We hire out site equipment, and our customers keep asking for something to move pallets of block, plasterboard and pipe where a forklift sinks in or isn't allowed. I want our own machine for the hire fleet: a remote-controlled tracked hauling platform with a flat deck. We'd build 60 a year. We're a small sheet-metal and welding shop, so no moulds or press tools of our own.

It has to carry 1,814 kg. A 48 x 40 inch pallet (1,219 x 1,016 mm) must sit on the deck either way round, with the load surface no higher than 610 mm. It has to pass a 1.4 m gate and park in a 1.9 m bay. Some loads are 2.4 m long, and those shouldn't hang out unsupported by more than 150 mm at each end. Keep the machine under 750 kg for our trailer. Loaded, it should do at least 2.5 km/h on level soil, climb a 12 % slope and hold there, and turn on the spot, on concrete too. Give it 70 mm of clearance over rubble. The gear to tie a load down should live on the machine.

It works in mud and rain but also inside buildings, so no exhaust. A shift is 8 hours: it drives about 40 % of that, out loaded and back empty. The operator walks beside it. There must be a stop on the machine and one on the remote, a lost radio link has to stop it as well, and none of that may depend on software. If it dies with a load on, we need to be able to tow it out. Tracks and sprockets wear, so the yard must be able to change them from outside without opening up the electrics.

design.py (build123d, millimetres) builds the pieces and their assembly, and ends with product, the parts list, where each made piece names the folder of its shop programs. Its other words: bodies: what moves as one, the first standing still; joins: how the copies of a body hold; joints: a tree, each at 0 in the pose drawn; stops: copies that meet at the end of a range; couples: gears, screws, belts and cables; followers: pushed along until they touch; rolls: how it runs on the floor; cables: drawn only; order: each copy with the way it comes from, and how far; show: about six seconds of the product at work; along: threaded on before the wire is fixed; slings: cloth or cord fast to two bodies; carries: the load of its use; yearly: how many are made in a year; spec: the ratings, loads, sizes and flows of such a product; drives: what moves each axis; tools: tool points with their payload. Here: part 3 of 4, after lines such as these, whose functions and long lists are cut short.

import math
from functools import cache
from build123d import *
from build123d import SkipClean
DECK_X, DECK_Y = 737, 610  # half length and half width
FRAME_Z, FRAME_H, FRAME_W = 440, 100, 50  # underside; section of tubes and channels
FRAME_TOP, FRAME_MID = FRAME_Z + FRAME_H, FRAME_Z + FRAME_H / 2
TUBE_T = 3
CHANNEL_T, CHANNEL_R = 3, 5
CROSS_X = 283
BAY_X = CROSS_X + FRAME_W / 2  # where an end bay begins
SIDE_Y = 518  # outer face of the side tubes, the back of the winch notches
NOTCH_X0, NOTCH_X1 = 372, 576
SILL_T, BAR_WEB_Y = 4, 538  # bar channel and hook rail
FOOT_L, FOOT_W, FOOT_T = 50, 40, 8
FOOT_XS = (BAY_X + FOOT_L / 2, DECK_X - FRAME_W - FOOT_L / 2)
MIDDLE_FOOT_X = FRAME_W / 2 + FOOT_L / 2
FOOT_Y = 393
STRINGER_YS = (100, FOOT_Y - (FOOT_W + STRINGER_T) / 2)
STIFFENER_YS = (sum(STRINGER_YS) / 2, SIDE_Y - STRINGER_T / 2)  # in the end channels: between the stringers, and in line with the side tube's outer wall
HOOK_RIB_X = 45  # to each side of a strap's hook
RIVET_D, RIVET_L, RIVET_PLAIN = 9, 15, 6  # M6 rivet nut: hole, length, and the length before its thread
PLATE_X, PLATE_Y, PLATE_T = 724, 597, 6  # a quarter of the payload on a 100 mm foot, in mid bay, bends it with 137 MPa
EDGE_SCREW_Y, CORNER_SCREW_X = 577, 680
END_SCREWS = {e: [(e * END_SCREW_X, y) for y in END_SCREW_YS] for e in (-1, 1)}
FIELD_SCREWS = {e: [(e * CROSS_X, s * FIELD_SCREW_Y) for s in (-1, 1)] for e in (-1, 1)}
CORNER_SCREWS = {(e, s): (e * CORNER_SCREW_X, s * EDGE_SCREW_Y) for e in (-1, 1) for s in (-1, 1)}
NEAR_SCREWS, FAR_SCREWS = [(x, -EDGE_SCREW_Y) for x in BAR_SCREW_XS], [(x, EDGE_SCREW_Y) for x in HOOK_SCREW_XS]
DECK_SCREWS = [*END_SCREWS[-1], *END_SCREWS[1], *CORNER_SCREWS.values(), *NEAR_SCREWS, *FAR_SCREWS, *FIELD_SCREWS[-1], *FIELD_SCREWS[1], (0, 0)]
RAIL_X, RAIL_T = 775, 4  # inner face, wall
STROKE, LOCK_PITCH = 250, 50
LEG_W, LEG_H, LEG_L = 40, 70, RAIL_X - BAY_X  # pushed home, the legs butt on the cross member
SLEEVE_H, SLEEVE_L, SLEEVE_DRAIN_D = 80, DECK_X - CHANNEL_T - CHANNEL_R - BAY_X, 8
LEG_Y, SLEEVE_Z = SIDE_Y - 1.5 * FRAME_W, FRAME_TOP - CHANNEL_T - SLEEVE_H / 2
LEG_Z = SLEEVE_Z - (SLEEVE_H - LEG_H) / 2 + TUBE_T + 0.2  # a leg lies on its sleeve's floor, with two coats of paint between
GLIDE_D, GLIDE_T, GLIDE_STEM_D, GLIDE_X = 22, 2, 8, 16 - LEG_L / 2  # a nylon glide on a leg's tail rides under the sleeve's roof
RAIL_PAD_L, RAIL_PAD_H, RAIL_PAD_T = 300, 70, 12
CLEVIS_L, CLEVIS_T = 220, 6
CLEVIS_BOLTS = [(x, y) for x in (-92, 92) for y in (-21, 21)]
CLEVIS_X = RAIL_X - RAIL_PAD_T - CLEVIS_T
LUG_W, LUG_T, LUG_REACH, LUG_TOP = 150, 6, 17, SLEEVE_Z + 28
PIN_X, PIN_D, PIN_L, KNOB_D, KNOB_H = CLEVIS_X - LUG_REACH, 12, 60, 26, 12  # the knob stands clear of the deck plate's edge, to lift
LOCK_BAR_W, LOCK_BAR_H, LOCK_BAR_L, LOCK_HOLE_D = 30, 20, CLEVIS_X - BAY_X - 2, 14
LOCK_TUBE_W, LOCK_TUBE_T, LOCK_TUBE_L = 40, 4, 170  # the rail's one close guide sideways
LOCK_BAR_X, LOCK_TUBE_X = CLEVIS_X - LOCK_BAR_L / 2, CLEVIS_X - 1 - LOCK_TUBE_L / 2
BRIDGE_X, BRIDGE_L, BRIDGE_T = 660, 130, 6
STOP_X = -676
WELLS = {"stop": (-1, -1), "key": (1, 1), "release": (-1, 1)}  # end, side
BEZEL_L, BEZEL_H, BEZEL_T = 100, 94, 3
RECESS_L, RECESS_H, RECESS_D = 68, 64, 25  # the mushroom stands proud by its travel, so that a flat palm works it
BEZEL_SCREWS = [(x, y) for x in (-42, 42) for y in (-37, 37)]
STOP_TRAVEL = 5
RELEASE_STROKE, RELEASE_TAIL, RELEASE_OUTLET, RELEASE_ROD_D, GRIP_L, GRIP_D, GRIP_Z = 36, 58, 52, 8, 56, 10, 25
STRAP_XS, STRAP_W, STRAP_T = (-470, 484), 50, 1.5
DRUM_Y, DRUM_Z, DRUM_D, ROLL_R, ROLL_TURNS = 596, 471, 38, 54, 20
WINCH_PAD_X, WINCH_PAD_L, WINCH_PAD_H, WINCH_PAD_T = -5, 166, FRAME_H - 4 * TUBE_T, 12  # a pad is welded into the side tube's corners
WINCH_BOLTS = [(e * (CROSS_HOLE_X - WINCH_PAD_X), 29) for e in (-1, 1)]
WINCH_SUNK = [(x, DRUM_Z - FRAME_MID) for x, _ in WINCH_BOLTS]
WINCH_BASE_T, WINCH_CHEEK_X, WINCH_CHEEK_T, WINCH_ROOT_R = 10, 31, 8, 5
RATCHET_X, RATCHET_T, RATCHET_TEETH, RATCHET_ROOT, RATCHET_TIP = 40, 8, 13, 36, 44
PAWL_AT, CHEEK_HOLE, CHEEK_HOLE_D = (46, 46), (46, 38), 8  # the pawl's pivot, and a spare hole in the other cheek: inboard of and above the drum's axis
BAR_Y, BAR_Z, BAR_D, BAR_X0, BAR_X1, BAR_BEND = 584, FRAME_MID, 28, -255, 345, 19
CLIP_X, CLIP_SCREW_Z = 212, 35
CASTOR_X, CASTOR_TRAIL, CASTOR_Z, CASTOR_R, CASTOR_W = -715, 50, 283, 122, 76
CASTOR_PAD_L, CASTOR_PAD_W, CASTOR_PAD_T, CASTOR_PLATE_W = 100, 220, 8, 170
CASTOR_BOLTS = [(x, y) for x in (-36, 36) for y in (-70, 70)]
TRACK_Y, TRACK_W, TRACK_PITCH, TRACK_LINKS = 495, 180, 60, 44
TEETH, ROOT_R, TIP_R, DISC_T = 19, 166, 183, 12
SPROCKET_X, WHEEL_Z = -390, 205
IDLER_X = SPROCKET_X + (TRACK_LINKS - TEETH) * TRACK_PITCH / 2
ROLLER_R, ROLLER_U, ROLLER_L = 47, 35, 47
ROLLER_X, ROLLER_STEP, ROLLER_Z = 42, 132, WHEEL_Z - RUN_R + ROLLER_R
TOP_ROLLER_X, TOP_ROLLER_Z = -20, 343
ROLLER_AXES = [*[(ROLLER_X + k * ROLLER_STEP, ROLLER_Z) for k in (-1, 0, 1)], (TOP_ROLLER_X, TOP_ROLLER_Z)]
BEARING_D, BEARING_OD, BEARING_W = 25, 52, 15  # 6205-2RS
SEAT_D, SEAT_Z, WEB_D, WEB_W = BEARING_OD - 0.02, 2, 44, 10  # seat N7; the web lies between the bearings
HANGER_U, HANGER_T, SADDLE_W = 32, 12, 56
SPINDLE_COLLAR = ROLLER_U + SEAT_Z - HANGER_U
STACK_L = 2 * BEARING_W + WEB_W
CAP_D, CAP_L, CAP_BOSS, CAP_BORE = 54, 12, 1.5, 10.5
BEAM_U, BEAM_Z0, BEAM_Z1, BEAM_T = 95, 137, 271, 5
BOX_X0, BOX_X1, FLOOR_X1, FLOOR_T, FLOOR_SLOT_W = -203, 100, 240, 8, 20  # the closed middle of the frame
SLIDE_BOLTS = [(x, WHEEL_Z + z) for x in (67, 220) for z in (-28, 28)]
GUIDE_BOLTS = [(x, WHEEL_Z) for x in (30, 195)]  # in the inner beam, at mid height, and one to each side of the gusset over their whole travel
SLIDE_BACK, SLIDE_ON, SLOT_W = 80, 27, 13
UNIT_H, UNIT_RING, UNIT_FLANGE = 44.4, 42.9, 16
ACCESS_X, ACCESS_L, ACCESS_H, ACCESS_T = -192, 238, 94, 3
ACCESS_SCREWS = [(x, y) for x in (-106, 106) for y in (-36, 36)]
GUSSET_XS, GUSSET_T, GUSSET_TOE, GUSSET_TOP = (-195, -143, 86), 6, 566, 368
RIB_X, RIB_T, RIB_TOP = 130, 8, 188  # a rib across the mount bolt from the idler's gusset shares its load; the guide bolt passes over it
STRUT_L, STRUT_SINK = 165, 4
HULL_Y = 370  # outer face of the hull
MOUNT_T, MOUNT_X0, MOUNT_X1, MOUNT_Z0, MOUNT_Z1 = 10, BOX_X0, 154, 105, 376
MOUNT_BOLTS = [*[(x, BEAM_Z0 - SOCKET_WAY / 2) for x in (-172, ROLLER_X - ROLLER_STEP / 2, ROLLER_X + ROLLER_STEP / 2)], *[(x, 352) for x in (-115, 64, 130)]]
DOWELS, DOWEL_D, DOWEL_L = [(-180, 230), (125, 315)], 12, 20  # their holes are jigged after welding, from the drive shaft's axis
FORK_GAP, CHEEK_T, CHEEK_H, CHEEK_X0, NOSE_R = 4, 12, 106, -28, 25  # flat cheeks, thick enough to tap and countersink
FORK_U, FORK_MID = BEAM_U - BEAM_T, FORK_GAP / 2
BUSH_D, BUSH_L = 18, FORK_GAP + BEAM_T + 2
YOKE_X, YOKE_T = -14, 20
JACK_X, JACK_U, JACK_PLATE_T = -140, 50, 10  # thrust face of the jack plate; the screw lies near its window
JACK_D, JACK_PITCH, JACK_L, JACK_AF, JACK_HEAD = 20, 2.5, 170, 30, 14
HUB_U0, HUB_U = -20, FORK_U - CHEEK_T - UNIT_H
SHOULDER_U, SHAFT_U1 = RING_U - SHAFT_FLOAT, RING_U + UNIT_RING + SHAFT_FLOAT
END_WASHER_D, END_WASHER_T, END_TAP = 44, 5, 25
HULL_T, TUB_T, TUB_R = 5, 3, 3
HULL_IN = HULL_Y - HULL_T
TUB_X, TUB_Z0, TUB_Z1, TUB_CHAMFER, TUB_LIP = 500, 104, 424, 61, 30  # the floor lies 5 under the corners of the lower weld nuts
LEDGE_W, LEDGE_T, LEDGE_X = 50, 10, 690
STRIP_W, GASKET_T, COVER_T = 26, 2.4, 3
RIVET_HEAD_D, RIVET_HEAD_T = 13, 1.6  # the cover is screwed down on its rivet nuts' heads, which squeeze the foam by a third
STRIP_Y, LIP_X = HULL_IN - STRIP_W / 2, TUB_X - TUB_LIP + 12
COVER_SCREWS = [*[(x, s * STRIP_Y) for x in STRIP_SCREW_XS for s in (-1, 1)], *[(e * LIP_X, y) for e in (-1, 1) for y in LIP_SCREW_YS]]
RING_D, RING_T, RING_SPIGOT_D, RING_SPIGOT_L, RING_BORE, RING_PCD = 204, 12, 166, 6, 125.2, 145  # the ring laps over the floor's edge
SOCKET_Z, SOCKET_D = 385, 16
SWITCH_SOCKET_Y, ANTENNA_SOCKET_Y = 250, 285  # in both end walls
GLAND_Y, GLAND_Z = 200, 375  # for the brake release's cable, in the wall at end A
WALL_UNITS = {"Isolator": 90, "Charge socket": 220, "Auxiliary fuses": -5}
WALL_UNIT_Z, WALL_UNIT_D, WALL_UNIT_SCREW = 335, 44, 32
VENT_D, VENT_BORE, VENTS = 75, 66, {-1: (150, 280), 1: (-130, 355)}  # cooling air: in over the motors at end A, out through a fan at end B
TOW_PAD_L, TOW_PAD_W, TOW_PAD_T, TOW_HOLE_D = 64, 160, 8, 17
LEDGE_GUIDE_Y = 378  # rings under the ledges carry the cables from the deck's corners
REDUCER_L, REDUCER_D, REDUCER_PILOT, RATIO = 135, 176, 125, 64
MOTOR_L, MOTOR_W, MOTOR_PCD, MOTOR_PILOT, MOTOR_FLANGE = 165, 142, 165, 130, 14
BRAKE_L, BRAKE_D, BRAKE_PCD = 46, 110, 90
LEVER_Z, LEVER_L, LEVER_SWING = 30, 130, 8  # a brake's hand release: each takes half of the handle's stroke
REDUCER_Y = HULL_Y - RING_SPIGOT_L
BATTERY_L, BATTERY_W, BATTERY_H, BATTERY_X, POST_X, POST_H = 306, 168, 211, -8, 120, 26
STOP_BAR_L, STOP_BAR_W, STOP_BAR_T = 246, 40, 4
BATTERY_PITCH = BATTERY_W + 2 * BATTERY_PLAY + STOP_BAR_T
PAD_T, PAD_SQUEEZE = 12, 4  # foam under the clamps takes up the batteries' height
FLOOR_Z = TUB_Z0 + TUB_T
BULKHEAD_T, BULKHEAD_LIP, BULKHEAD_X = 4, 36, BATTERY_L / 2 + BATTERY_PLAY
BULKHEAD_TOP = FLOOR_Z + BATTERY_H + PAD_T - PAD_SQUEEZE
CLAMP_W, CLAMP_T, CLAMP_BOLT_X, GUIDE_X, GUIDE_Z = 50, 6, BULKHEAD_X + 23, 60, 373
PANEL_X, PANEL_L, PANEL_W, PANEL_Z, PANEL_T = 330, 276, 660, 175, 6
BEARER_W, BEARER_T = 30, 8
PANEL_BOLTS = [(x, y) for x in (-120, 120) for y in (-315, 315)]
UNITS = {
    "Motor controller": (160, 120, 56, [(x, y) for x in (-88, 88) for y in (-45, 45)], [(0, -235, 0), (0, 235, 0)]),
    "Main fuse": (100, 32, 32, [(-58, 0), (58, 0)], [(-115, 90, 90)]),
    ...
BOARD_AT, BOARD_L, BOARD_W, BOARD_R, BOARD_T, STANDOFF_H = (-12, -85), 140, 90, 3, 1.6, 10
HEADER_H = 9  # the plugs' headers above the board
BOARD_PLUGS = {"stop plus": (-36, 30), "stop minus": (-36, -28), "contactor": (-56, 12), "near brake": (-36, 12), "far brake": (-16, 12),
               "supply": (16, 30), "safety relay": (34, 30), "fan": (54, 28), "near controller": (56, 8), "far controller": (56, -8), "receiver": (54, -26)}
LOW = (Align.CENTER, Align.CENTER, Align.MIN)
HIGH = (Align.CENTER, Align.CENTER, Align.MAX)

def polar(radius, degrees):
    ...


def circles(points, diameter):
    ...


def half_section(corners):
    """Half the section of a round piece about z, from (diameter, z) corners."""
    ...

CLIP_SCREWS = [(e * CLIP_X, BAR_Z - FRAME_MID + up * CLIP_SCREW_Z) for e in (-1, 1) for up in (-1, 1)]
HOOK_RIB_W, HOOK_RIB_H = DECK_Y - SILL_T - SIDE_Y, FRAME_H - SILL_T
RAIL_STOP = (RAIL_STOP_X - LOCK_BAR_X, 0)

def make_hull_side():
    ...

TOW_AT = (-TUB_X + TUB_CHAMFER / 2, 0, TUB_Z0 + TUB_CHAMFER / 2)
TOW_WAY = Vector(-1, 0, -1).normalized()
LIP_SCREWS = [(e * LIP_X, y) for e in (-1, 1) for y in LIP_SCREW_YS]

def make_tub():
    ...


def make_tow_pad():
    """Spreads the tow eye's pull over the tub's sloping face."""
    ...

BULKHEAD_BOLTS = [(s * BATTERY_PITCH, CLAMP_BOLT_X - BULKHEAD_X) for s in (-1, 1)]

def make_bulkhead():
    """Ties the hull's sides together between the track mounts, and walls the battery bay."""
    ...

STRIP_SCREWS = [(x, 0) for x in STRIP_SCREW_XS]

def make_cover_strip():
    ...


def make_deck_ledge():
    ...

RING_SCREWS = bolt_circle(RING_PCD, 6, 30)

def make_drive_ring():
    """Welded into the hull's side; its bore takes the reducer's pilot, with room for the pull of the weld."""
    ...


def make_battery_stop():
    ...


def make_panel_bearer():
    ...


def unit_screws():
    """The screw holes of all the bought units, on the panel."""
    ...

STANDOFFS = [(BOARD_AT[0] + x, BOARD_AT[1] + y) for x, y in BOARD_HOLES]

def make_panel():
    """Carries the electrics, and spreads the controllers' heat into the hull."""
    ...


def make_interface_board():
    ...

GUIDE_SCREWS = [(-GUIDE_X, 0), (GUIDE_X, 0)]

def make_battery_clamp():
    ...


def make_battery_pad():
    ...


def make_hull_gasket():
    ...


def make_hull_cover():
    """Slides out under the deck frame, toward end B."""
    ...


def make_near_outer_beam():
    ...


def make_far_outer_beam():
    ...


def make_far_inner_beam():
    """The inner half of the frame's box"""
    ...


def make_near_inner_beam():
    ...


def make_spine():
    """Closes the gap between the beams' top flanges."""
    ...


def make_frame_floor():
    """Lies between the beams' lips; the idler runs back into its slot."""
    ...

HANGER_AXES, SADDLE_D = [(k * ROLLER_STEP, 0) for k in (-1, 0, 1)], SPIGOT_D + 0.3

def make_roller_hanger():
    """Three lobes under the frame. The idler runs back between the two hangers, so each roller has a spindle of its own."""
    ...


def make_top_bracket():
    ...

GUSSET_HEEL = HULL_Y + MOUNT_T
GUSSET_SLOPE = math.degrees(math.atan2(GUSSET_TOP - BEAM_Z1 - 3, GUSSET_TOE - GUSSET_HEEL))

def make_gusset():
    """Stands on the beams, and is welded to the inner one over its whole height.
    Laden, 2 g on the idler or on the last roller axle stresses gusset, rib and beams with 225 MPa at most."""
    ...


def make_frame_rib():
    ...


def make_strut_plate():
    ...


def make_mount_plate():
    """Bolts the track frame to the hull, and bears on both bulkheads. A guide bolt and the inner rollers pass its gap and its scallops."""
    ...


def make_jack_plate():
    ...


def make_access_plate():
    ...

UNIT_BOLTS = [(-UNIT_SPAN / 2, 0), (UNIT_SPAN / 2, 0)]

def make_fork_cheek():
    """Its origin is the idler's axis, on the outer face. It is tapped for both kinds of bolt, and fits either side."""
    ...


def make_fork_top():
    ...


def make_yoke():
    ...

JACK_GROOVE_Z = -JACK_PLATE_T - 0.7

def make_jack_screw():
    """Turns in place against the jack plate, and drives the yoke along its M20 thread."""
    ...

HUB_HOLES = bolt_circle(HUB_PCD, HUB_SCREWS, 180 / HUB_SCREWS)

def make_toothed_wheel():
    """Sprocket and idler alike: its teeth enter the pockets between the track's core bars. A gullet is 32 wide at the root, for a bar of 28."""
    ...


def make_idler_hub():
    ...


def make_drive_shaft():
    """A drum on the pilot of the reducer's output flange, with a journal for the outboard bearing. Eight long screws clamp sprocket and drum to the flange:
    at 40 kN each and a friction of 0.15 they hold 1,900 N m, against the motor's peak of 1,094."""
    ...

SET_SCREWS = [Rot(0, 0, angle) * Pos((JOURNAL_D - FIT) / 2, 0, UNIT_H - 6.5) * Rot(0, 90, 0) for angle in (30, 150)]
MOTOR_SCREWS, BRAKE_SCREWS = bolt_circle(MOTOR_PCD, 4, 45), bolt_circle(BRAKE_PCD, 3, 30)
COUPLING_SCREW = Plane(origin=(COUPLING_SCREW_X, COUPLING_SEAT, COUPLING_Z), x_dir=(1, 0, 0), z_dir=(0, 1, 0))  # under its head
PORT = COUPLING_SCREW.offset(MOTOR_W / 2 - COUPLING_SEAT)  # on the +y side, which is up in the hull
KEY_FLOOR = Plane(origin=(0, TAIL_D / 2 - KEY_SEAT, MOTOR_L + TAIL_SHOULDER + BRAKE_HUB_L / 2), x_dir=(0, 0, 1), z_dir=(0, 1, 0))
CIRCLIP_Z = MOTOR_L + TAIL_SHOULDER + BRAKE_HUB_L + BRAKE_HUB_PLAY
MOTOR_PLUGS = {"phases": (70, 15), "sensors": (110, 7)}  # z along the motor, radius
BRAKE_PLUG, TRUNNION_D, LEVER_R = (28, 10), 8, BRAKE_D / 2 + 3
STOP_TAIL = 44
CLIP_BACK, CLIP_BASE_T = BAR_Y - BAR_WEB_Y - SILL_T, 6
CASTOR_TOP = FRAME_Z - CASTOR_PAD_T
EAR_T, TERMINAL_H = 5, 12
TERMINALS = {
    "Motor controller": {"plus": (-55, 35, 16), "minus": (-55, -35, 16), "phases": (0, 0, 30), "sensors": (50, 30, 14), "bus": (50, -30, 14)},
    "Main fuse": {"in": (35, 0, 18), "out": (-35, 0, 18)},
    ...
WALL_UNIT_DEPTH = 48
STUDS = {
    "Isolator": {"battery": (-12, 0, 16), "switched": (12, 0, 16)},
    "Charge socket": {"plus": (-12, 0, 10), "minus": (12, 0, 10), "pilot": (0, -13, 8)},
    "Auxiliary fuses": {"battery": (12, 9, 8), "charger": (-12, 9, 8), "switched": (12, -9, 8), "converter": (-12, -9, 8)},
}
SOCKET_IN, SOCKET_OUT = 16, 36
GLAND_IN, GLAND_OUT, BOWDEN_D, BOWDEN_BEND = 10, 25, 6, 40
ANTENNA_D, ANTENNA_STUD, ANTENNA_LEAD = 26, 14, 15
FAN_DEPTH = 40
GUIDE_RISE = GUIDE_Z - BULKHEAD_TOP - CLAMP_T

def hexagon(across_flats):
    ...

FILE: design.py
@cache
def make_sealed_rivet_nut():
    """Closed behind, with a flat head. The bulge behind the sheet is left out"""
    with BuildPart() as part:
        revolve(half_section([(7, RIVET_HEAD_T), (RIVET_HEAD_D, RIVET_HEAD_T), (RIVET_HEAD_D, 0), (RIVET_D, 0), (RIVET_D, -RIVET_L - 5), (0, -RIVET_L - 5),
                              (0, -RIVET_L), (6, -RIVET_L), (6, RIVET_HEAD_T - RIVET_PLAIN), (7, RIVET_HEAD_T - RIVET_PLAIN)]), Axis.Z)
    return part.part


@cache
def make_washer(bore, outside, thickness):
    with BuildPart() as part:
        Cylinder(outside / 2, thickness, align=LOW)
        Hole(bore / 2)
    return part.part


@cache
def make_e_clip(groove, outside, thickness):
    with BuildPart() as part:
        with BuildSketch():
            Circle(outside / 2)
            Circle(groove / 2, mode=Mode.SUBTRACT)
            Rectangle(outside, 0.85 * groove, align=(Align.MIN, Align.CENTER), mode=Mode.SUBTRACT)
        extrude(amount=thickness)
    return part.part


@cache
def make_standoff():
    with BuildPart() as part:
        extrude(hexagon(5.5), STANDOFF_H)
        Cylinder(1.5, PANEL_T, align=HIGH)
        extrude(Pos(0, 0, STANDOFF_H) * circles([(0, 0)], 3), -7, mode=Mode.SUBTRACT)
    return part.part


# ================================================================ Where each copy lies, what holds it, and when it goes in

PLACES, BODIES, JOINS, JOINTS, COUPLES, STOPS, SLINGS = {}, {"frame": []}, [], [], [], [], []
X, Y, Z = Vector(1, 0, 0), Vector(0, 1, 0), Vector(0, 0, 1)
SIDES, ENDS = {"near": -1, "far": 1}, {"A": -1, "B": 1}


def at(point, z=Z, x=None):
    return Location(Plane(origin=point, x_dir=x, z_dir=z))


def upright(point, side=-1):
    """A plate that stands along the machine, its top face toward that side."""
    return at(point, side * Y, -side * X)


def across(point, end=1):
    """A plate that stands across the machine, its top face toward that end."""
    return at(point, end * X, end * Y)


def put(piece, place, body="frame"):
    PLACES.setdefault(piece, []).append(place)
    BODIES.setdefault(body, []).append(name := f"{piece}-{len(PLACES[piece])}")
    return name


def pattern(piece, place, points, z=0, body="frame"):
    return [put(piece, place * Pos(x, y, z), body) for x, y in points]


def join(kind, copy, *others):
    JOINS.extend([copy, other, kind] for other in others)
    return copy


def weld(copy, *others):
    """MIG seams, laid before the powder coat."""
    return join("weld", copy, *others)


def rivet_nuts(host, place, points, piece="Rivet nut"):
    """Set in their holes after the powder coat."""
    return [join("crimp", nut, host) for nut in pattern(piece, place, points)]


def step(copies, way=None, travel=80):
    copies = {"put": [copies] if isinstance(copies, str) else list(copies)}
    return copies if way is None else {**copies, "from": list(way), "travel": travel}


def path(copies, *moves):
    return {**step(copies), "path": [list(move) for move in moves]}


def group(name, steps, way, travel):
    return [{"group": name, "steps": steps}, step("@" + name, way, travel)]


def joint(name, kind, on, point, axis, **more):
    JOINTS.append({"name": name, "type": kind, "on": on, "moves": name, "at": list(point), "axis": list(axis), **more})


def hull_weldment():
    tub = put("Tub", Pos())
    tow = at(TOW_AT, TOW_WAY, Vector(1, 0, -1))
    behind = tow * Pos(0, 0, -TUB_T) * Rot(180, 0, 0)
    order, sides = [step(tub), step(weld(put("Tow pad", behind), tub), -TOW_WAY, 60)], []
    nuts = rivet_nuts(tub, Pos(0, 0, TUB_Z1), LIP_SCREWS, "Sealed rivet nut")
    order.append(step([weld(put("Battery stop", upright((BATTERY_X, k * BATTERY_PITCH, FLOOR_Z + STOP_BAR_W / 2))), tub) for k in range(-2, 3)], Z, 400))
    for name, s in SIDES.items():
        sides.append(weld(put("Hull side", upright((0, s * (HULL_Y - HULL_T / 2), 0))), tub))
        ring = weld(put("Drive ring", upright((SPROCKET_X, s * HULL_Y, WHEEL_Z), s)), sides[-1])
        weld_nuts = [weld(put("Weld nut", upright((x, s * HULL_IN, z), -s)), sides[-1]) for x, z in MOUNT_BOLTS]
        order += group(f"{name} hull side", [step(sides[-1]), step(weld_nuts, -s * Y, 20), step(ring, s * Y)], s * Y, 80)
    for e in ENDS.values():
        bulkhead = weld(put("Bulkhead", at((BATTERY_X + e * BULKHEAD_X, 0, BULKHEAD_TOP), x=-e * Y)), tub, *sides)
        bearer = weld(put("Panel bearer", at((PANEL_X + e * PANEL_BOLTS[-1][0], 0, PANEL_Z - BEARER_T / 2), x=Y)), *sides)
        nuts += rivet_nuts(bulkhead, PLACES["Bulkhead"][-1], BULKHEAD_BOLTS)
        order += [step(bulkhead, Z, 400), step(bearer, Z, 400)]
    for s, side in zip(SIDES.values(), sides):
        strip = weld(put("Cover strip", Pos(0, s * STRIP_Y, TUB_Z1 - TUB_T / 2)), side)
        nuts += rivet_nuts(strip, Pos(0, s * STRIP_Y, TUB_Z1), STRIP_SCREWS, "Sealed rivet nut")
        ledge = weld(put("Deck ledge", at((0, s * (HULL_IN + LEDGE_W / 2), FRAME_Z - LEDGE_T / 2), x=s * X)), side)
        order += [step(strip, Z), step(ledge, Z)]
    rings = [put("Cable guide", at((-e * STOP_X, s * LEDGE_GUIDE_Y, FRAME_Z - LEDGE_T), -Z, Y)) for e, s in ((-1, -1), (-1, 1), (1, 1))]
    return order + [step(nuts, Z), step(put("Tow eye", tow), TOW_WAY), step(put("Tow eye nut", behind * Pos(0, 0, TOW_PAD_T)), -TOW_WAY, 60), step(rings, -Z, 20)]


def brake_place(s):
    return upright((SPROCKET_X, s * (REDUCER_Y - REDUCER_L - MOTOR_L), WHEEL_Z), -s)


def gearmotor(name, s):
    inward, rotor, lever = -s * Y, f"{name} rotor", f"{name} brake lever"
    face = upright((SPROCKET_X, s * REDUCER_Y, WHEEL_Z), -s)
    motor_face, brake_face, trunnions = face * Pos(0, 0, REDUCER_L), brake_place(s), brake_place(s) * Pos(0, 0, LEVER_Z)
    reducer = [put("Reducer case", face), put("Reducer output", at(face.position, inward, -X), f"{name} track"), put("Reducer input", face, rotor)]
    # The motor's shaft slides into the open hub, degreased. The hub's screw, of class 12.9, is tightened to 14 N m once the motor is bolted up.
    motor = [put("Motor stator", motor_face), join("clamp", put("Motor rotor", motor_face, rotor), reducer[2])]
    brake = [put("Brake magnet", brake_face), put("Brake disc", brake_face, rotor), put("Brake lever", trunnions, lever)]
    circlip = join("snap", put("Brake circlip", motor_face * Pos(0, 0, CIRCLIP_Z), rotor), motor[1])
    steps = [step(reducer), step(motor, inward), step(pattern("Motor screw", motor_face, MOTOR_SCREWS, MOTOR_FLANGE), inward, 200),
             step(put("Coupling screw", face * Location(COUPLING_SCREW), rotor), Z, 100), step(put("Reducer plug", face * Location(PORT)), Z),
             step(put("Brake key", motor_face * Location(KEY_FLOOR), rotor), Z),
             step(brake, inward), step(pattern("Brake screw", brake_face, BRAKE_SCREWS, BRAKE_L - 6), inward), step(circlip, inward)]
    screws = pattern("Ring screw", upright((SPROCKET_X, s * HULL_Y, WHEEL_Z), s), RING_SCREWS, RING_T)
    joint(rotor, "hinge", "frame", motor_face.position, Y)
    COUPLES.append({"follows": rotor, "drive": f"{name} track", "ratio": RATIO, "between": [reducer[2], reducer[1]], "unit": True})
    joint(lever, "hinge", "frame", trunnions.position, s * X)
    return [{"group": f"{name} gearmotor", "steps": steps}, path(f"@{name} gearmotor", inward * 28, X * 80, Z * 125, inward * 25, Z * 300), step(screws, s * Y)]


def track_frame(name, s):
    y = lambda u: s * (TRACK_Y + u)
    floor = put("Frame floor", Pos(0, y(0), BEAM_Z0 + FLOOR_T / 2))
    order = [step(floor)]
    for u in (-1, 1):
        face = upright((ROLLER_X, y(u * HANGER_U), ROLLER_Z), s * u)
        hanger = weld(put("Roller hanger", face), floor)
        order += [step(hanger, -Z), step([weld(spindle, hanger) for spindle in pattern("Roller spindle", face, HANGER_AXES)], s * u * Y)]
    inner = weld(put(f"{name.title()} inner beam", Pos(0, y(-BEAM_U), 0)), floor)
    jack = weld(put("Jack plate", across((JACK_X - JACK_PLATE_T / 2, y(0), WHEEL_Z), s)), inner, floor)
    outer = weld(put(f"{name.title()} outer beam", Pos(0, y(BEAM_U), 0)), floor, jack)
    spine = weld(put("Spine", Pos((BOX_X0 + BOX_X1) / 2, y(0), BEAM_Z1 - BEAM_T / 2)), inner, outer)
    order += [step(inner, -s * Y), step(jack, s * Y, 200), step(outer, s * Y, 120), step(spine, Z)]
    for u, beam in ((-1, inner), (1, outer)):
        face = upright((TOP_ROLLER_X, y(u * HANGER_U), TOP_ROLLER_Z), s * u)
        bracket = weld(put("Top bracket", face), beam)
        order += [step(bracket, Z), step(weld(put("Roller spindle", face), bracket), s * u * Y)]
    gussets = [weld(put("Gusset", across((x, 0, 0), s)), inner, outer, floor) for x in GUSSET_XS]
    rib = weld(put("Frame rib", across((RIB_X, 0, 0), s)), inner, floor)
    slope = Vector(0, *polar(1, GUSSET_SLOPE))
    slope, normal = Vector(0, -s * slope.Y, slope.Z), Vector(0, s * slope.Z, slope.Y)
    toe = Vector(sum(GUSSET_XS[:2]) / 2, s * GUSSET_TOE, BEAM_Z1 + 3)
    strut = weld(put("Strut plate", at(toe + slope * (12 + STRUT_L / 2) - normal * (STRUT_SINK + BEAM_T / 2), normal, X)), *gussets[:2])
    mount = weld(put("Mount plate", upright((0, s * (HULL_Y + MOUNT_T / 2), 0))), *gussets, rib)
    dowels = [join("press", put("Dowel", upright((x, s * GUSSET_HEEL, z), -s)), mount) for x, z in DOWELS]
    return order + [step([*gussets, rib], -s * Y, 200), step(strut, normal), step(mount, -s * Y), step(dowels, -s * Y, 30)], outer


def roller(body, point, side):
    """One roller on its spindle; point lies on the hanger's face. Its bolt clamps cap, inner rings and spacer to the spindle's collar."""
    out, seat = side * Y, upright(point, side)
    along = lambda z: seat * Pos(0, 0, z)
    shell = put("Roller", along(ROLLER_U - HANGER_U), body)
    bearings = [[put("Bearing inner ring", along(z)), join("press", put("Bearing outer ring", along(z), body), shell)]
                for z in (SPINDLE_COLLAR, SPINDLE_COLLAR + BEARING_W + WEB_W)]
    steps = [step(shell), step(bearings[0], -out, 30), step(put("Bearing spacer", along(SPINDLE_COLLAR + BEARING_W)), out, 40),
             step(bearings[1], out, 30)]
    cap = along(SPINDLE_COLLAR + STACK_L)
    joint(body, "hinge", "frame", along(SPINDLE_COLLAR + STACK_L / 2).position, Y)
    return group(body, steps, out, 120) + [step(put("Roller cap", cap), out, 120), step(put("Roller bolt", cap * Pos(0, 0, CAP_L)), out, 120)], shell


def shaft_end(place, body, out):
    return [step(put("End washer", place, body), out, 40), step(put("End bolt", place * Pos(0, 0, END_WASHER_T), body), out, 50)]


def flange_unit(base, fixed, turning):
    """Its set screws are tightened when the housing is bolted up."""
    return [put("Flange bearing housing", base, fixed), put("Flange bearing insert", base, turning), *[put("Flange bearing screw", base * seat, turning) for seat in SET_SCREWS]]


def idler_fork(name, s):
    fork, idler, jack = f"{name} tension", f"{name} idler", f"{name} jack"
    axis = lambda u, side=1: at((IDLER_X, s * (TRACK_Y + side * u), WHEEL_Z), s * side * Y, X)
    faces = {-1: FORK_U - FORK_GAP, 1: FORK_U}
    yoke = put("Yoke", across((YOKE_X, s * (TRACK_Y + FORK_MID), WHEEL_Z), s), fork)
    cheeks = [weld(put("Fork cheek", axis(face, u), fork), yoke) for u, face in faces.items()]
    top = weld(put("Fork top", Pos(0, s * (TRACK_Y + FORK_MID), WHEEL_Z + CHEEK_H / 2 + BEAM_T / 2), fork), *cheeks)
    steps = [step(yoke), step(cheeks[0], -s * Y), step(cheeks[1], s * Y), step(top, Z)]
    hub, disc = put("Idler hub", axis(0), idler), put("Toothed wheel", axis(0), idler)
    wheel = [step(hub), step(disc, -s * Y), step(pattern("Wheel screw", axis(0) * Rot(180, 0, 0), HUB_HOLES, DISC_T / 2, idler), -s * Y),
             step(put("Idler shaft", axis(0), idler), -s * Y, 140)]
    fixings = []
    for u, face in faces.items():
        out, base = s * u * Y, axis(face - CHEEK_T, u) * Rot(180, 0, 0)
        wheel.append(step(flange_unit(base, fork, idler), out))
        fixings += [step(pattern("Sunk screw", axis(face, u), UNIT_BOLTS, 0, fork), out),
                    path(pattern("Fork washer", base, UNIT_BOLTS, UNIT_FLANGE, fork), -out * 23, -Z * 220),
                    path(pattern("Fork nut", base, UNIT_BOLTS, UNIT_FLANGE + 2.5, fork), -out * 21, -Z * 220)]
    thrust = across((JACK_X, s * (TRACK_Y + JACK_U), WHEEL_Z))
    screw = put("Jack screw", thrust, jack)
    steps += group(idler, wheel, X, 300) + fixings + shaft_end(axis(HUB_U + UNIT_RING), idler, s * Y) + [step(screw, -X, 60)]
    order = group(fork, steps, X, 450) + [path(put("Jack clip", thrust * Pos(0, 0, JACK_GROOVE_Z - 1.4), jack), -Y * 22, -X * 360)]
    bolts = [put("Slide bolt", upright((x, s * (TRACK_Y + BEAM_U), z), s), fork) for x, z in SLIDE_BOLTS]
    seats = [upright((x, s * (TRACK_Y - faces[-1]), z), -s) for x, z in GUIDE_BOLTS]
    order += [step(bolts, s * Y), step([put("Guide bush", seat, fork) for seat in seats], -s * Y),
              step([put("Guide bolt", seat * Pos(0, 0, BUSH_L), fork) for seat in seats], -s * Y)]
    # A new track is taut at 0; the slots and the jack screw leave SLIDE_ON more for one that has stretched.
    joint(fork, "slide", "frame", (SLIDE_BOLTS[0][0], s * TRACK_Y, WHEEL_Z), X, range=[-SLIDE_BACK, 0], holds_by=[bolts[0], f"{name.title()} outer beam-1"])
    joint(idler, "hinge", fork, axis(0).position, Y)
    joint(jack, "hinge", "frame", thrust.position, X, range=[0, 360 * SLIDE_BACK / JACK_PITCH])
    COUPLES.append({"follows": fork, "drive": jack, "ratio": -JACK_PITCH / 360, "between": [yoke, screw]})
    return order, disc, bolts[0]


def sprocket(name, s):
    """Goes onto the reducer before the track frame. The steps that bolt its outboard bearing to the frame come last; the end washer is only a keeper."""
    body, out = f"{name} track", s * Y
    axis = lambda u: at((SPROCKET_X, s * (TRACK_Y + u), WHEEL_Z), out, -X)
    base = axis(BEAM_U - BEAM_T) * Rot(180, 0, 0)
    shaft, disc = put("Drive shaft", axis(0), body), put("Toothed wheel", axis(0), body)
    steps = [*group(f"{name} sprocket", [step(shaft), step(disc, out, 120)], out, 120), step(pattern("Sprocket screw", axis(0), HUB_HOLES, DISC_T / 2, body), out, 150),
             step(flange_unit(base, "frame", body), out), *shaft_end(axis(SHAFT_U1), body, out)]
    bolting = [step(pattern("Bearing washer", axis(BEAM_U), UNIT_BOLTS), out), step(pattern("Bearing bolt", axis(BEAM_U + 2.5), UNIT_BOLTS), out),
               path(pattern("Bearing washer", base, UNIT_BOLTS, UNIT_FLANGE), -out * 28, -Z * 120, out * 150),
               path(pattern("Bearing nut", base, UNIT_BOLTS, UNIT_FLANGE + 2.5), -out * 26, -Z * 120, out * 150)]
    joint(body, "hinge", "frame", axis(0).position, Y)
    return steps, bolting, disc


def track_unit(name, s):
    """All of it comes off again from outside, with the hull closed."""
    steps, beam = track_frame(name, s)
    riders = {}
    for k, (x, z) in enumerate(ROLLER_AXES, 1):
        for u, row in ((1, "outer"), (-1, "inner")):
            body = f"{name} {row} roller {k}"
            more, riders[body] = roller(body, (x, s * (TRACK_Y + u * HANGER_U), z), s * u)
            steps += more
    more, riders[f"{name} idler"], bolt = idler_fork(name, s)
    drive, bolting, disc = sprocket(name, s)
    bolts = [put("Mount bolt", upright((x, s * GUSSET_HEEL, z), s)) for x, z in MOUNT_BOLTS]
    order = drive + group(f"{name} track frame", steps + more, s * Y, 250) + [step(bolts, s * Y, 250)] + bolting
    track = put("Track", Pos(0, s * TRACK_Y, 0))
    cover = upright((ACCESS_X, s * (TRACK_Y + BEAM_U + ACCESS_T / 2), WHEEL_Z), s)
    COUPLES.extend({"follows": body, "drive": f"{name} track", "between": [wheel, disc], "belt": track} for body, wheel in riders.items())
    STOPS.extend([{"joint": f"{name} tension", "at": -SLIDE_BACK, "between": [bolt, beam]},
                  {"joint": f"{name} tension", "at": 0, "between": [riders[f"{name} idler"], track]}])
    return order + [{"put": [track], "in_place": "opened"}, step(put("Access plate", cover), s * Y), step(pattern("Access screw", cover, ACCESS_SCREWS, ACCESS_T / 2), s * Y)]


PANEL_TOP, DECK = Pos(PANEL_X, 0, PANEL_Z + PANEL_T), Pos(0, 0, FRAME_TOP)
CLIP_SEAT = upright((0, -BAR_WEB_Y - SILL_T, FRAME_MID))


def unit_place(name, k=0):
    x, y, turn = UNITS[name][-1][k]
    return PANEL_TOP * Location((x, y, 0), turn)


def wall_place(name):
    return across((TUB_X, WALL_UNITS[name], WALL_UNIT_Z))


def battery_y(k):
    return (k - 1.5) * BATTERY_PITCH


def wall_fitting(piece, e, y, z):
    return [step(put(piece, across((e * TUB_X, y, z), e)), e * X), step(put("Socket nut", across((e * (TUB_X - TUB_T), y, z), -e)), -e * X, 60)]


def electrics():
    steps = [step(put("Panel", PANEL_TOP * Pos(0, 0, -PANEL_T / 2))),
             step([put(name, unit_place(name, k)) for name, unit in UNITS.items() for k in range(len(unit[-1]))], Z, 120),
             step(pattern("Unit screw", PANEL_TOP, unit_screws(), EAR_T), Z, 120), step(pattern("Standoff", PANEL_TOP, STANDOFFS), Z, 120),
             step(put("Interface board", PANEL_TOP * Pos(*BOARD_AT, STANDOFF_H)), Z, 120),
             step(pattern("Board screw", PANEL_TOP, STANDOFFS, STANDOFF_H + BOARD_T), Z, 120)]
    order = group("panel", steps, Z, 300) + [step(pattern("Panel screw", PANEL_TOP, PANEL_BOLTS), Z, 300)]
    for piece in WALL_UNITS:
        wall, holes = wall_place(piece), [(-WALL_UNIT_SCREW, 0), (WALL_UNIT_SCREW, 0)]
        order += [step(put(piece, wall), X), step(pattern("Wall screw", wall, holes, EAR_T), X), step(pattern("Small nut", wall * Rot(180, 0, 0), holes, TUB_T), -X, 60)]
    for e, (y, z) in VENTS.items():
        moves = (-X * 60, Z * 200) if e > 0 else (X * 13, Z * 25, X * 20, Z * 200)  # at end A the nut passes over the far motor
        order += [step(put("Hull fan" if e > 0 else "Hull vent", across((e * TUB_X, y, z), e)), e * X),
                  path(put("Vent nut", across((e * (TUB_X - TUB_T), y, z), -e)), *moves)]
        order += wall_fitting("Hull socket", e, e * SWITCH_SOCKET_Y, SOCKET_Z) + wall_fitting("Antenna socket", e, ANTENNA_SOCKET_Y, SOCKET_Z)
    return order + wall_fitting("Cable gland", -1, GLAND_Y, GLAND_Z) + [step(put("Hull gasket", Pos(0, 0, TUB_Z1 + GASKET_T / 2)), Z)]


def battery_bay():
    """Batteries, cover and middle member go in, and come out for service, with the deck frame in place."""
    batteries, lift = [put("Battery", Pos(BATTERY_X, battery_y(k), FLOOR_Z)) for k in range(4)], Z * (STOP_BAR_W + 5)
    order = [path(batteries[0], lift, Y * 10, Z * 400), path(batteries[3], lift, -Y * 10, Z * 400), step(batteries[1], Z, 450), step(batteries[2], Z, 450)]
    for name, s in SIDES.items():
        top = Pos(BATTERY_X, s * BATTERY_PITCH, BULKHEAD_TOP + CLAMP_T)
        clamp = put("Battery clamp", top * Pos(0, 0, -CLAMP_T / 2))
        pad = join("glue", put("Battery pad", top * Pos(0, 0, -CLAMP_T - PAD_T / 2)), clamp)
        order += group(f"{name} battery clamp", [step(clamp), step(pad, -Z, 20), step(pattern("Cable guide", top, GUIDE_SCREWS), Z, 20)], Z, 250)
        order.append(step(pattern("Clamp screw", top, [(-CLAMP_BOLT_X, 0), (CLAMP_BOLT_X, 0)]), Z, 250))
    cover_z = TUB_Z1 + RIVET_HEAD_T
    order += [path(put("Hull cover", Pos(0, 0, cover_z + COVER_T / 2)), Z * 3, X * 1300), step(pattern("Cover screw", Pos(), COVER_SCREWS, cover_z + COVER_T), Z, 140)]
    middle, spots = put("Middle member", at((0, 0, FRAME_MID), x=Y)), [(e * MIDDLE_FOOT_X, s * FOOT_Y) for e in ENDS.values() for s in SIDES.values()]
    feet = [weld(foot, middle) for foot in pattern("Deck foot", Pos(), spots, FRAME_Z + FOOT_T / 2)]
    steps = [step(middle), step(feet, -Z), step(rivet_nuts(middle, DECK, [(0, 0)]), Z)]
    return order + group("middle member", steps, Z, 120) + [step(pattern("Foot bolt", Pos(), spots, FRAME_Z + FOOT_T), Z, 120)]


def winch_pad(x):
    return upright((x + WINCH_PAD_X, -SIDE_Y - WINCH_PAD_T / 2, FRAME_MID))


def antenna_place(e):
    return at((*CORNER_SCREWS[e, 1], FRAME_Z), -Z)


def deck_frame():
    tubes = {s: put("Side tube", Pos(0, s * (SIDE_Y - FRAME_W / 2), FRAME_MID)) for s in SIDES.values()}
    members = {e: weld(put("Cross member", at((e * CROSS_X, 0, FRAME_MID), x=Y)), *tubes.values()) for e in ENDS.values()}
    steps, pockets, nuts, under = [step(tubes[-1]), step(members.values(), Y), step(tubes[1], Y)], [], [], []
    for (name, e), member in zip(ENDS.items(), members.values()):
        sleeves = [weld(put("Sleeve", at((e * (BAY_X + SLEEVE_L / 2), s * LEG_Y, SLEEVE_Z), x=e * X)), tube, member) for s, tube in tubes.items()]
        end = weld(put("End channel", at((e * DECK_X, 0, FRAME_MID), x=e * Y)), *tubes.values(), *sleeves)
        feet = [weld(put("Deck foot", Pos(e * x, s * FOOT_Y, FRAME_Z + FOOT_T / 2)), onto) for x, onto in zip(FOOT_XS, (member, end)) for s in tubes]
        stringers, bearers = [[weld(put("Stringer", upright((0, s * y, FRAME_MID), -e)), member, end) for s in tubes] for y in STRINGER_YS]
        stiffeners = [weld(put("End stiffener", upright((0, s * y, FRAME_MID), -e)), end) for y in STIFFENER_YS for s in tubes]
        for foot, bearer, stiffener, tube in zip(feet[2:], bearers, stiffeners[2:], tubes.values()):
            weld(foot, bearer)
            weld(stiffener, tube)
        bridge = weld(put("Lock bridge", Pos(e * BRIDGE_X, 0, SLEEVE_Z - (LOCK_TUBE_W + BRIDGE_T) / 2)), *stringers)
        guide = weld(put("Lock tube", at((e * LOCK_TUBE_X, 0, SLEEVE_Z), x=e * X)), bridge)
        nuts += rivet_nuts(member, DECK, FIELD_SCREWS[e]) + rivet_nuts(end, DECK, END_SCREWS[e])
        steps += [step(sleeves + stringers + bearers, Z, 120), step(bridge, Z, 120), step(guide, Z),
                  *group(f"end channel {name}", [step(end), step(stiffeners, -e * X)], e * X, 80), step(feet, -Z)]
        if e * CASTOR_X > 0:
            steps.append(step(weld(put("Castor pad", Pos(CASTOR_X, 0, FRAME_Z - CASTOR_PAD_T / 2)), end, *stringers), -Z))
        for s, tube in tubes.items():
            corner = weld(put("Stop corner" if (e, s) in WELLS.values() else "Corner", at((e * DECK_X, s * DECK_Y, FRAME_MID), -e * s * Z, e * X)), end)
            cheek = weld(put("Notch cheek", across((e * (NOTCH_X1 + 2 * TUBE_T), s * (SIDE_Y + DECK_Y - FRAME_W) / 2, FRAME_MID))), tube)
            pockets.append(weld(put("Stake pocket", at((e * (NOTCH_X1 + FRAME_W / 2), s * (DECK_Y - FRAME_W / 2), FRAME_MID), X, Z)), corner, cheek))
            nuts += rivet_nuts(corner, DECK, [CORNER_SCREWS[e, s]])
            steps += [step(corner, s * Y), step(cheek, s * Y), step(pockets[-1], s * Y)]
        under += rivet_nuts(corner, antenna_place(e), [(0, 0)])  # the far corner
    ribs = [weld(put("Hook rib", across((x + e * HOOK_RIB_X, SIDE_Y + HOOK_RIB_W / 2, FRAME_Z + HOOK_RIB_H / 2))), tubes[1]) for x in STRAP_XS for e in members]
    rail = weld(put("Hook rail", at((0, DECK_Y, FRAME_TOP), x=-X)), tubes[1], *pockets[1::2], *ribs)
    plates = [weld(put("Channel end", across((e * (NOTCH_X0 - SILL_T / 2), -(SIDE_Y + DECK_Y) / 2, FRAME_MID))), tubes[-1]) for e in members]
    sill = weld(put("Bar channel", at((0, -BAR_WEB_Y, FRAME_MID), x=-X)), *plates)
    nuts += rivet_nuts(rail, DECK, FAR_SCREWS) + rivet_nuts(sill, DECK, NEAR_SCREWS)
    steps += [step(ribs, Y, 120), step(rail, Y, 120), step(plates, -Y), step(sill, -Y, 120),
              step([weld(put("Winch pad", winch_pad(x)), tubes[-1]) for x in STRAP_XS], -Y, 120), step(nuts, Z), step(under, -Z),
              step(rivet_nuts(sill, CLIP_SEAT, CLIP_SCREWS), -Y, 100)]
    bolts = pattern("Foot bolt", Pos(), [(e * x, s * FOOT_Y) for e in members for x in FOOT_XS for s in tubes], FRAME_Z + FOOT_T)
    return group("deck frame", steps, Z, 120) + [step(bolts, Z, 120), step([put("Antenna", antenna_place(e)) for e in members], -Z, 40)]

def end_rail(name, e):
    """A bump on a rail that is home goes through its legs into the frame; on one that is out, through the lock bar and the pin."""
    body, lock, out, k = f"rail {name}", f"lock {name}", e * X, len(PLACES.get("End rail", ())) + 1
    rail = put("End rail", at((e * (RAIL_X + FRAME_W / 2), 0, FRAME_MID), x=Y), body)
    places = [at((e * (RAIL_X - LEG_L / 2), s * LEG_Y, LEG_Z), x=out) for s in SIDES.values()]
    legs = [weld(put("Rail leg", place, body), rail) for place in places]
    glides = [join("press", put("Leg glide", place * Pos(GLIDE_X, 0, LEG_H / 2), body), leg) for place, leg in zip(places, legs)]
    pad = weld(put("Rail pad", across((e * (RAIL_X - RAIL_PAD_T / 2), 0, SLEEVE_Z)), body), rail)
    face, along = across((e * (CLEVIS_X + CLEVIS_T / 2), 0, SLEEVE_Z), -e), at((e * LOCK_BAR_X, 0, SLEEVE_Z), x=out)
    plate = put("Clevis plate", face, body)
    bar, lug = weld(put("Lock bar", along, body), plate), weld(put("Lug", at((e * PIN_X, 0, LUG_TOP - LUG_T / 2), x=e * Y), body), plate)
    steps = [step(rail), step(legs, -out), step(glides, Z, 20), step(pad, -out),
             *group(f"clevis {name}", [step(plate), step(bar, -out), step(lug, -out, 40)], -out, 60), step(pattern("Clevis screw", face, CLEVIS_BOLTS, CLEVIS_T / 2, body), -out)]
    screw, pin = put("Rail stop screw", along * Pos(*RAIL_STOP, LOCK_BAR_H / 2), body), put("Lock pin", Pos(e * PIN_X, 0, LUG_TOP), lock)
    joint(lock, "slide", "frame", (e * PIN_X, 0, SLEEVE_Z), Z, range=[0, PIN_L + 5], comes_out=True)
    joint(body, "slide", "frame", (e * DECK_X, 0, SLEEVE_Z), out, range=[0, STROKE], after={lock: PIN_L + 5}, holds_by=[pin, bar])
    STOPS.extend([{"joint": lock, "at": 0, "between": [pin, lug]}, {"joint": body, "at": 0, "between": [legs[0], f"Cross member-{k}"]},
                  {"joint": body, "at": STROKE, "between": [screw, f"Lock tube-{k}"]}])
    return group(body, steps, out, 480) + [step(screw, Z), step(pin, Z)]


def castor():
    top = Pos(CASTOR_X, 0, CASTOR_TOP)
    axle = (CASTOR_X + CASTOR_TRAIL, 0, CASTOR_Z)
    unit = [put("Castor plate", top), put("Castor fork", top, "castor swivel"), put("Castor wheel", upright(axle), "castor wheel")]
    joint("castor swivel", "hinge", "frame", (CASTOR_X, 0, CASTOR_TOP - 17), Z)
    joint("castor wheel", "hinge", "castor swivel", axle, Y)
    return [path(unit, -Z * 10, -X * 350), step(pattern("Castor screw", top * Rot(180, 0, 0), CASTOR_BOLTS, 6), -Z)]


def well_floor(name):
    e, s = WELLS[name]
    return upright((-e * STOP_X, s * (DECK_Y + BEZEL_T - RECESS_D), FRAME_MID), s)


def well(name, control):
    """A bezel in a corner of the deck, with the copies of its switch or handle."""
    (e, s), floor = WELLS[name], well_floor(name)
    out, face = s * Y, floor * Pos(0, 0, RECESS_D - BEZEL_T)
    steps = [step(put("Stop bezel", face)), step(control(floor), out, 100), step(put("Stop nut", face * Pos(0, 0, -RECESS_D) * Rot(180, 0, 0)), -out, 70)]
    nuts = pattern("Small nut", face * Rot(180, 0, 0), BEZEL_SCREWS, CHANNEL_T)[::e * s]
    return group(f"{name} well", steps, out, 100) + [step(pattern("Bezel screw", face, BEZEL_SCREWS, BEZEL_T), out),
                                                     path(nuts[:2], -out * 55, -e * X * 62, Z * 130), step(nuts[2:], -out, 60)]


def key_switch(floor):
    return put("Key switch", floor)


def brake_release(floor):
    """One Bowden cable draws the two brake levers together: its sleeve bears on the far one, its wire on the near one."""
    body = "brake release"
    unit = [put("Release base", floor), put("Release handle", floor, body)]
    joint(body, "slide", "frame", floor.position, Y, range=[0, RELEASE_STROKE], holds_by="hand")
    STOPS.extend({"joint": body, "at": end, "between": unit[::-1]} for end in (0, RELEASE_STROKE))
    COUPLES.extend({"follows": f"{name} brake lever", "drive": body, "ratio": LEVER_SWING / RELEASE_STROKE, "cable": True} for name in SIDES)
    return unit


def stop_button(floor):
    button = [put("Stop switch", floor), put("Stop mushroom", floor, "stop button")]
    joint("stop button", "slide", "frame", floor.position, Y, range=[0, STOP_TRAVEL], holds_by=button[::-1])
    STOPS.extend({"joint": "stop button", "at": end, "between": button[::-1]} for end in (0, STOP_TRAVEL))
    return button


def winch(name, x):
    drum_body, pawl_body, axis = f"winch {name}", f"pawl {name}", Pos(x, -DRUM_Y, DRUM_Z)
    unit = [put("Winch frame", axis), put("Winch drum", axis, drum_body), put("Winch pawl", axis, pawl_body)]
    seat = WINCH_PAD_T / 2 + WINCH_BASE_T
    hook = put("Strap hook", Pos(x, 0, 0))
    strap = join("tie", put("Strap", Pos(x, 0, 0)), hook, unit[1])
    SLINGS.append([strap, "frame", drum_body])
    joint(drum_body, "hinge", "frame", axis.position, X, holds_by=unit[:0:-1])
    joint(pawl_body, "hinge", "frame", (x + RATCHET_X + RATCHET_T / 2, PAWL_AT[0] - DRUM_Y, DRUM_Z + PAWL_AT[1]), X, range=[-15, 1])
    pad = winch_pad(x)
    left, right = pattern("Winch sunk screw", pad, WINCH_SUNK, seat)
    return [step(unit, -Y, 150), step(left, -Y, 150), path(right, -Y * 24, -Z * 60, -Y * 150), step(pattern("Winch screw", pad, WINCH_BOLTS, seat), -Y, 150),
            path(hook, -Z * 24, Y * 60), {"put": [strap], "in_place": "wound"}]


def winch_bar():
    axis = Pos(0, -BAR_Y, BAR_Z)
    clips = [put("Bar clip", axis * Pos(e * CLIP_X, 0)) for e in ENDS.values()]
    screws = pattern("Clip screw", CLIP_SEAT, CLIP_SCREWS, CLIP_BASE_T)
    handle = join("clamp", put("Bar handle", axis), *clips)
    return [step(clips, -Y), step(screws, -Y), step([handle, weld(put("Bar tip", axis), handle)], -Y)]


ORDER = hull_weldment()
for name, side in SIDES.items():
    ORDER += gearmotor(name, side)
for name, side in SIDES.items():
    ORDER += track_unit(name, side)
ORDER += electrics() + deck_frame()
for name, end in ENDS.items():
    ORDER += end_rail(name, end)
ORDER += well("stop", stop_button) + well("key", key_switch) + well("release", brake_release)
ORDER += castor() + battery_bay()
ORDER += [step(put("Deck plate", DECK), Z), step(pattern("Deck screw", Pos(), DECK_SCREWS, FRAME_TOP + PLATE_T), Z)]
for name, x in zip(ENDS, STRAP_XS):
    ORDER += winch(name, x)
ORDER += winch_bar()


# ================================================================ Harness

def cable(d, colour, *corners, bend=None):
    """A cable along straight runs, bent at each corner to three and a half diameters, or to the radius given."""
    points = [Vector(c) for c in corners]
    ways = [(b - a).normalized() for a, b in zip(points, points[1:])]
    through = [(points[0], ways[0])]
    for corner, before, after in zip(points[1:], ways, ways[1:]):
        reach = (bend or 3.5 * d) * math.tan(math.radians(before.get_angle(after)) / 2)
        through += [(corner - before * reach, before), (corner + after * reach, after)]
    through.append((points[-1], ways[-1]))
    return {"d": d, "finish": f"{colour} rubber", "through": [["frame", list(point), list(way)] for point, way in through]}


def terminal(name, which, k=0):
    x, y, _ = TERMINALS[name][which]
    return (unit_place(name, k) * Pos(x, y, UNITS[name][2] + TERMINAL_H)).position


def plug(which):
    return (PANEL_TOP * Pos(*BOARD_AT) * Pos(*BOARD_PLUGS[which], STANDOFF_H + BOARD_T + HEADER_H)).position


def over(point, z):
    return Vector(point.X, point.Y, z)


def arch(d, colour, a, b, z):
    return cable(d, colour, a, over(a, z), over(b, z), b)


def stud(name, which):
    x, y, _ = STUDS[name][which]
    return (wall_place(name) * Pos(x, y, -WALL_UNIT_DEPTH)).position


def from_wall(d, colour, wall, to, lead=40, rise=0):
    """From a stud or socket inside an end wall, level or rising over the thick cables, and down onto a terminal."""
    wall = Vector(wall)
    return cable(d, colour, wall, wall - X * math.copysign(lead, wall.X), over(to, wall.Z + rise), to)


def along_wall(d, colour, a, b, z, lead=18):
    """From one stud inside end B's wall to another, over or under the thick cables."""
    return cable(d, colour, a, a - X * lead, over(a - X * lead, z), over(b - X * lead, z), b - X * lead, b)


def to_corner(d, e, s, y, shift, *end):
    """From a socket outside an end wall, through the ring under the ledge, and under the side tube to a corner of the deck."""
    x, ring_z = e * (shift - STOP_X), FRAME_Z - LEDGE_T - GUIDE_RISE
    return cable(d, "black", (e * (TUB_X + SOCKET_OUT), s * y, SOCKET_Z), (x - e * 60, s * y, SOCKET_Z), (x, s * (y + 60), ring_z), (x, s * (LEDGE_GUIDE_Y + 15), ring_z),
                 (x, s * (LEDGE_GUIDE_Y + 65), FRAME_Z - ANTENNA_LEAD), *end)


def power_cables():
    post_z, small = FLOOR_Z + BATTERY_H + POST_H, terminal("Minus busbar", "small")
    live, switched = stud("Isolator", "battery"), stud("Isolator", "switched")
    cables = [cable(14, "black", (BATTERY_X + e * POST_X, battery_y(k), post_z), (BATTERY_X + e * POST_X, battery_y(k + 1), post_z)) for k, e in enumerate((-1, 1, -1))]
    for k, colour, end in ((3, "red", terminal("Main fuse", "in")), (0, "black", terminal("Minus busbar", "battery"))):
        cables.append(cable(14, colour, (BATTERY_X + POST_X, battery_y(k), post_z), (end.X, battery_y(k), post_z), over(end, post_z), end))
    return cables + [
        from_wall(14, "red", live, terminal("Main fuse", "out")), from_wall(14, "red", switched, terminal("Contactor", "in")),
        cable(14, "red", terminal("Contactor", "out"), terminal("Contactor", "in", 1)),
        along_wall(4, "red", live, stud("Auxiliary fuses", "battery"), 375), along_wall(4, "red", stud("Auxiliary fuses", "charger"), stud("Charge socket", "plus"), 400),
        from_wall(4, "black", stud("Charge socket", "minus"), small, rise=25), along_wall(4, "red", switched, stud("Auxiliary fuses", "switched"), 295),
        from_wall(4, "red", stud("Auxiliary fuses", "converter"), terminal("Converter", "plus"), 28), arch(4, "black", small, terminal("Converter", "minus"), 285)]


def control_cables():
    inside, relay, fan = TUB_X - SOCKET_IN, lambda which: terminal("Safety relay", which), (TUB_X - FAN_DEPTH, *VENTS[1])
    cables = [arch(6, "black", terminal("Converter", "out"), plug("supply"), 286), arch(6, "black", plug("safety relay"), relay("supply"), 300),
              arch(4, "red", relay("stop plus"), plug("stop plus"), 290), arch(4, "blue", relay("stop minus"), plug("stop minus"), 290),
              arch(4, "black", plug("contactor"), terminal("Contactor", "coil"), 310), arch(4, "black", relay("coil"), terminal("Contactor", "coil", 1), 295),
              arch(4, "yellow", terminal("Contactor", "mirror"), relay("first mirror"), 300),
              arch(4, "yellow", terminal("Contactor", "mirror", 1), relay("second mirror"), 303), arch(4, "grey", plug("receiver"), terminal("Receiver", "data"), 262),
              arch(5, "yellow", terminal("Receiver", "stop"), relay("radio"), 312), from_wall(4, "yellow", stud("Charge socket", "pilot"), relay("pilot"), 20, 50),
              from_wall(4, "black", fan, plug("fan"), 20), from_wall(5, "black", (inside, SWITCH_SOCKET_Y, SOCKET_Z), terminal("Converter", "key"), 20),
              cable(5, "yellow", (-inside, -SWITCH_SOCKET_Y, SOCKET_Z), (160, -SWITCH_SOCKET_Y, SOCKET_Z), over(relay("button"), SOCKET_Z), relay("button"))]
    for name, e in ENDS.items():
        tail, aerial = Vector(-e * STOP_X, e * (DECK_Y - RECESS_D - STOP_TAIL + 12), FRAME_MID - 10), terminal("Receiver", f"antenna {name}")
        cables += [to_corner(5, e, e, SWITCH_SOCKET_Y, -2, over(tail, FRAME_Z - ANTENNA_LEAD), tail),
                   to_corner(3, e, 1, ANTENNA_SOCKET_Y, CORNER_SCREW_X + STOP_X, (e * CORNER_SCREW_X, EDGE_SCREW_Y - ANTENNA_D / 2, FRAME_Z - ANTENNA_LEAD)),
                   from_wall(3, "black", (e * inside, ANTENNA_SOCKET_Y, SOCKET_Z), aerial, 90 if e > 0 else 640)]
    return cables


def motor_cables(k, name, s):
    controller = lambda which: terminal("Motor controller", which, k)
    cables = [arch(12, "red", terminal("Contactor", "out", 1), controller("plus"), 322), arch(12, "black", terminal("Minus busbar", name), controller("minus"), 304),
              arch(4, "grey", plug(f"{name} controller"), controller("bus"), 290)]
    motor = lambda which: Vector(SPROCKET_X, s * (REDUCER_Y - REDUCER_L - MOTOR_PLUGS[which][0]), WHEEL_Z + MOTOR_W / 2 + 18)
    brake = (brake_place(s) * Pos(BRAKE_PLUG[0], BRAKE_D / 2 + 12, BRAKE_PLUG[1])).position
    for d, colour, start, (shift, rise), end in ((20, "orange", controller("phases"), (0, 7), motor("phases")), (7, "grey", controller("sensors"), (7, -10), motor("sensors")),
                                                 (6, "black", plug(f"{name} brake"), (-7, -10), brake)):
        lane, level = s * (BATTERY_PITCH + shift), GUIDE_Z + rise
        cables.append(cable(d, colour, start, over(start, level), (160, lane, level), (-200, lane, level), over(end, level), end))
    return cables


def release_cable():
    """From the handle, through the ring under the ledge and the gland, and clear of the castor's swing.
    Inside the hull its sleeve hangs in a bow, so that its end can follow the far lever."""
    start, x, z = (well_floor("release") * Pos(0, -10, -RELEASE_OUTLET)).position, STOP_X + 6, FRAME_Z - LEDGE_T - GUIDE_RISE - 10
    near, far = [(brake_place(s) * Pos(0, LEVER_L, LEVER_Z)).position for s in SIDES.values()]
    bowden = cable(BOWDEN_D, "black", start, (x, start.Y, z), (x, LEDGE_GUIDE_Y - 50, z), (-TUB_X - GLAND_OUT - 50, GLAND_Y, GLAND_Z), (50 - TUB_X, GLAND_Y, GLAND_Z),
                   far + Vector(-60, 75, -35), far + Y * 45, far, bend=BOWDEN_BEND)
    bowden["through"][0][0], bowden["through"][-1][0] = "brake release", "far brake lever"
    bowden["through"].append(["near brake lever", list(near), list(-Y)])
    return bowden


def harness():
    return [*power_cables(), *control_cables(), *[one for k, side in enumerate(SIDES.items()) for one in motor_cables(k, *side)], release_cable()]


if __name__ == "__main__":
    assembly = Compound(children=[
        *[place * make_tub() for place in PLACES["Tub"]],  # Tub
        *[place * make_hull_side() for place in PLACES["Hull side"]],  # Hull side
        *[place * make_drive_ring() for place in PLACES["Drive ring"]],  # Drive ring
        *[place * make_battery_stop() for place in PLACES["Battery stop"]],  # Battery stop
        *[place * make_tow_pad() for place in PLACES["Tow pad"]],  # Tow pad
        *[place * make_bulkhead() for place in PLACES["Bulkhead"]],  # Bulkhead
        *[place * make_panel_bearer() for place in PLACES["Panel bearer"]],  # Panel bearer
        *[place * make_cover_strip() for place in PLACES["Cover strip"]],  # Cover strip
        *[place * make_deck_ledge() for place in PLACES["Deck ledge"]],  # Deck ledge
        *[place * make_hull_gasket() for place in PLACES["Hull gasket"]],  # Hull gasket
        *[place * make_hull_cover() for place in PLACES["Hull cover"]],  # Hull cover
        *[place * make_panel() for place in PLACES["Panel"]],  # Panel
        *[place * make_interface_board() for place in PLACES["Interface board"]],  # Interface board
        *[place * make_battery_clamp() for place in PLACES["Battery clamp"]],  # Battery clamp
        *[place * make_battery_pad() for place in PLACES["Battery pad"]],  # Battery pad
        *[place * make_frame_floor() for place in PLACES["Frame floor"]],  # Frame floor
        *[place * make_roller_hanger() for place in PLACES["Roller hanger"]],  # Roller hanger
        *[place * make_near_inner_beam() for place in PLACES["Near inner beam"]],  # Near inner beam
        *[place * make_far_inner_beam() for place in PLACES["Far inner beam"]],  # Far inner beam
        *[place * make_near_outer_beam() for place in PLACES["Near outer beam"]],  # Near outer beam
        *[place * make_far_outer_beam() for place in PLACES["Far outer beam"]],  # Far outer beam
        *[place * make_jack_plate() for place in PLACES["Jack plate"]],  # Jack plate
        *[place * make_spine() for place in PLACES["Spine"]],  # Spine
        *[place * make_top_bracket() for place in PLACES["Top bracket"]],  # Top bracket
        *[place * make_gusset() for place in PLACES["Gusset"]],  # Gusset
        *[place * make_frame_rib() for place in PLACES["Frame rib"]],  # Frame rib
        *[place * make_strut_plate() for place in PLACES["Strut plate"]],  # Strut plate
        *[place * make_mount_plate() for place in PLACES["Mount plate"]],  # Mount plate
        *[place * make_yoke() for place in PLACES["Yoke"]],  # Yoke
        *[place * make_fork_cheek() for place in PLACES["Fork cheek"]],  # Fork cheek
        *[place * make_fork_top() for place in PLACES["Fork top"]],  # Fork top
        *[place * make_access_plate() for place in PLACES["Access plate"]],  # Access plate
        *[place * make_jack_screw() for place in PLACES["Jack screw"]],  # Jack screw
        *[place * make_toothed_wheel() for place in PLACES["Toothed wheel"]],  # Toothed wheel
        *[place * make_idler_hub() for place in PLACES["Idler hub"]],  # Idler hub
        *[place * make_drive_shaft() for place in PLACES["Drive shaft"]],  # Drive shaft
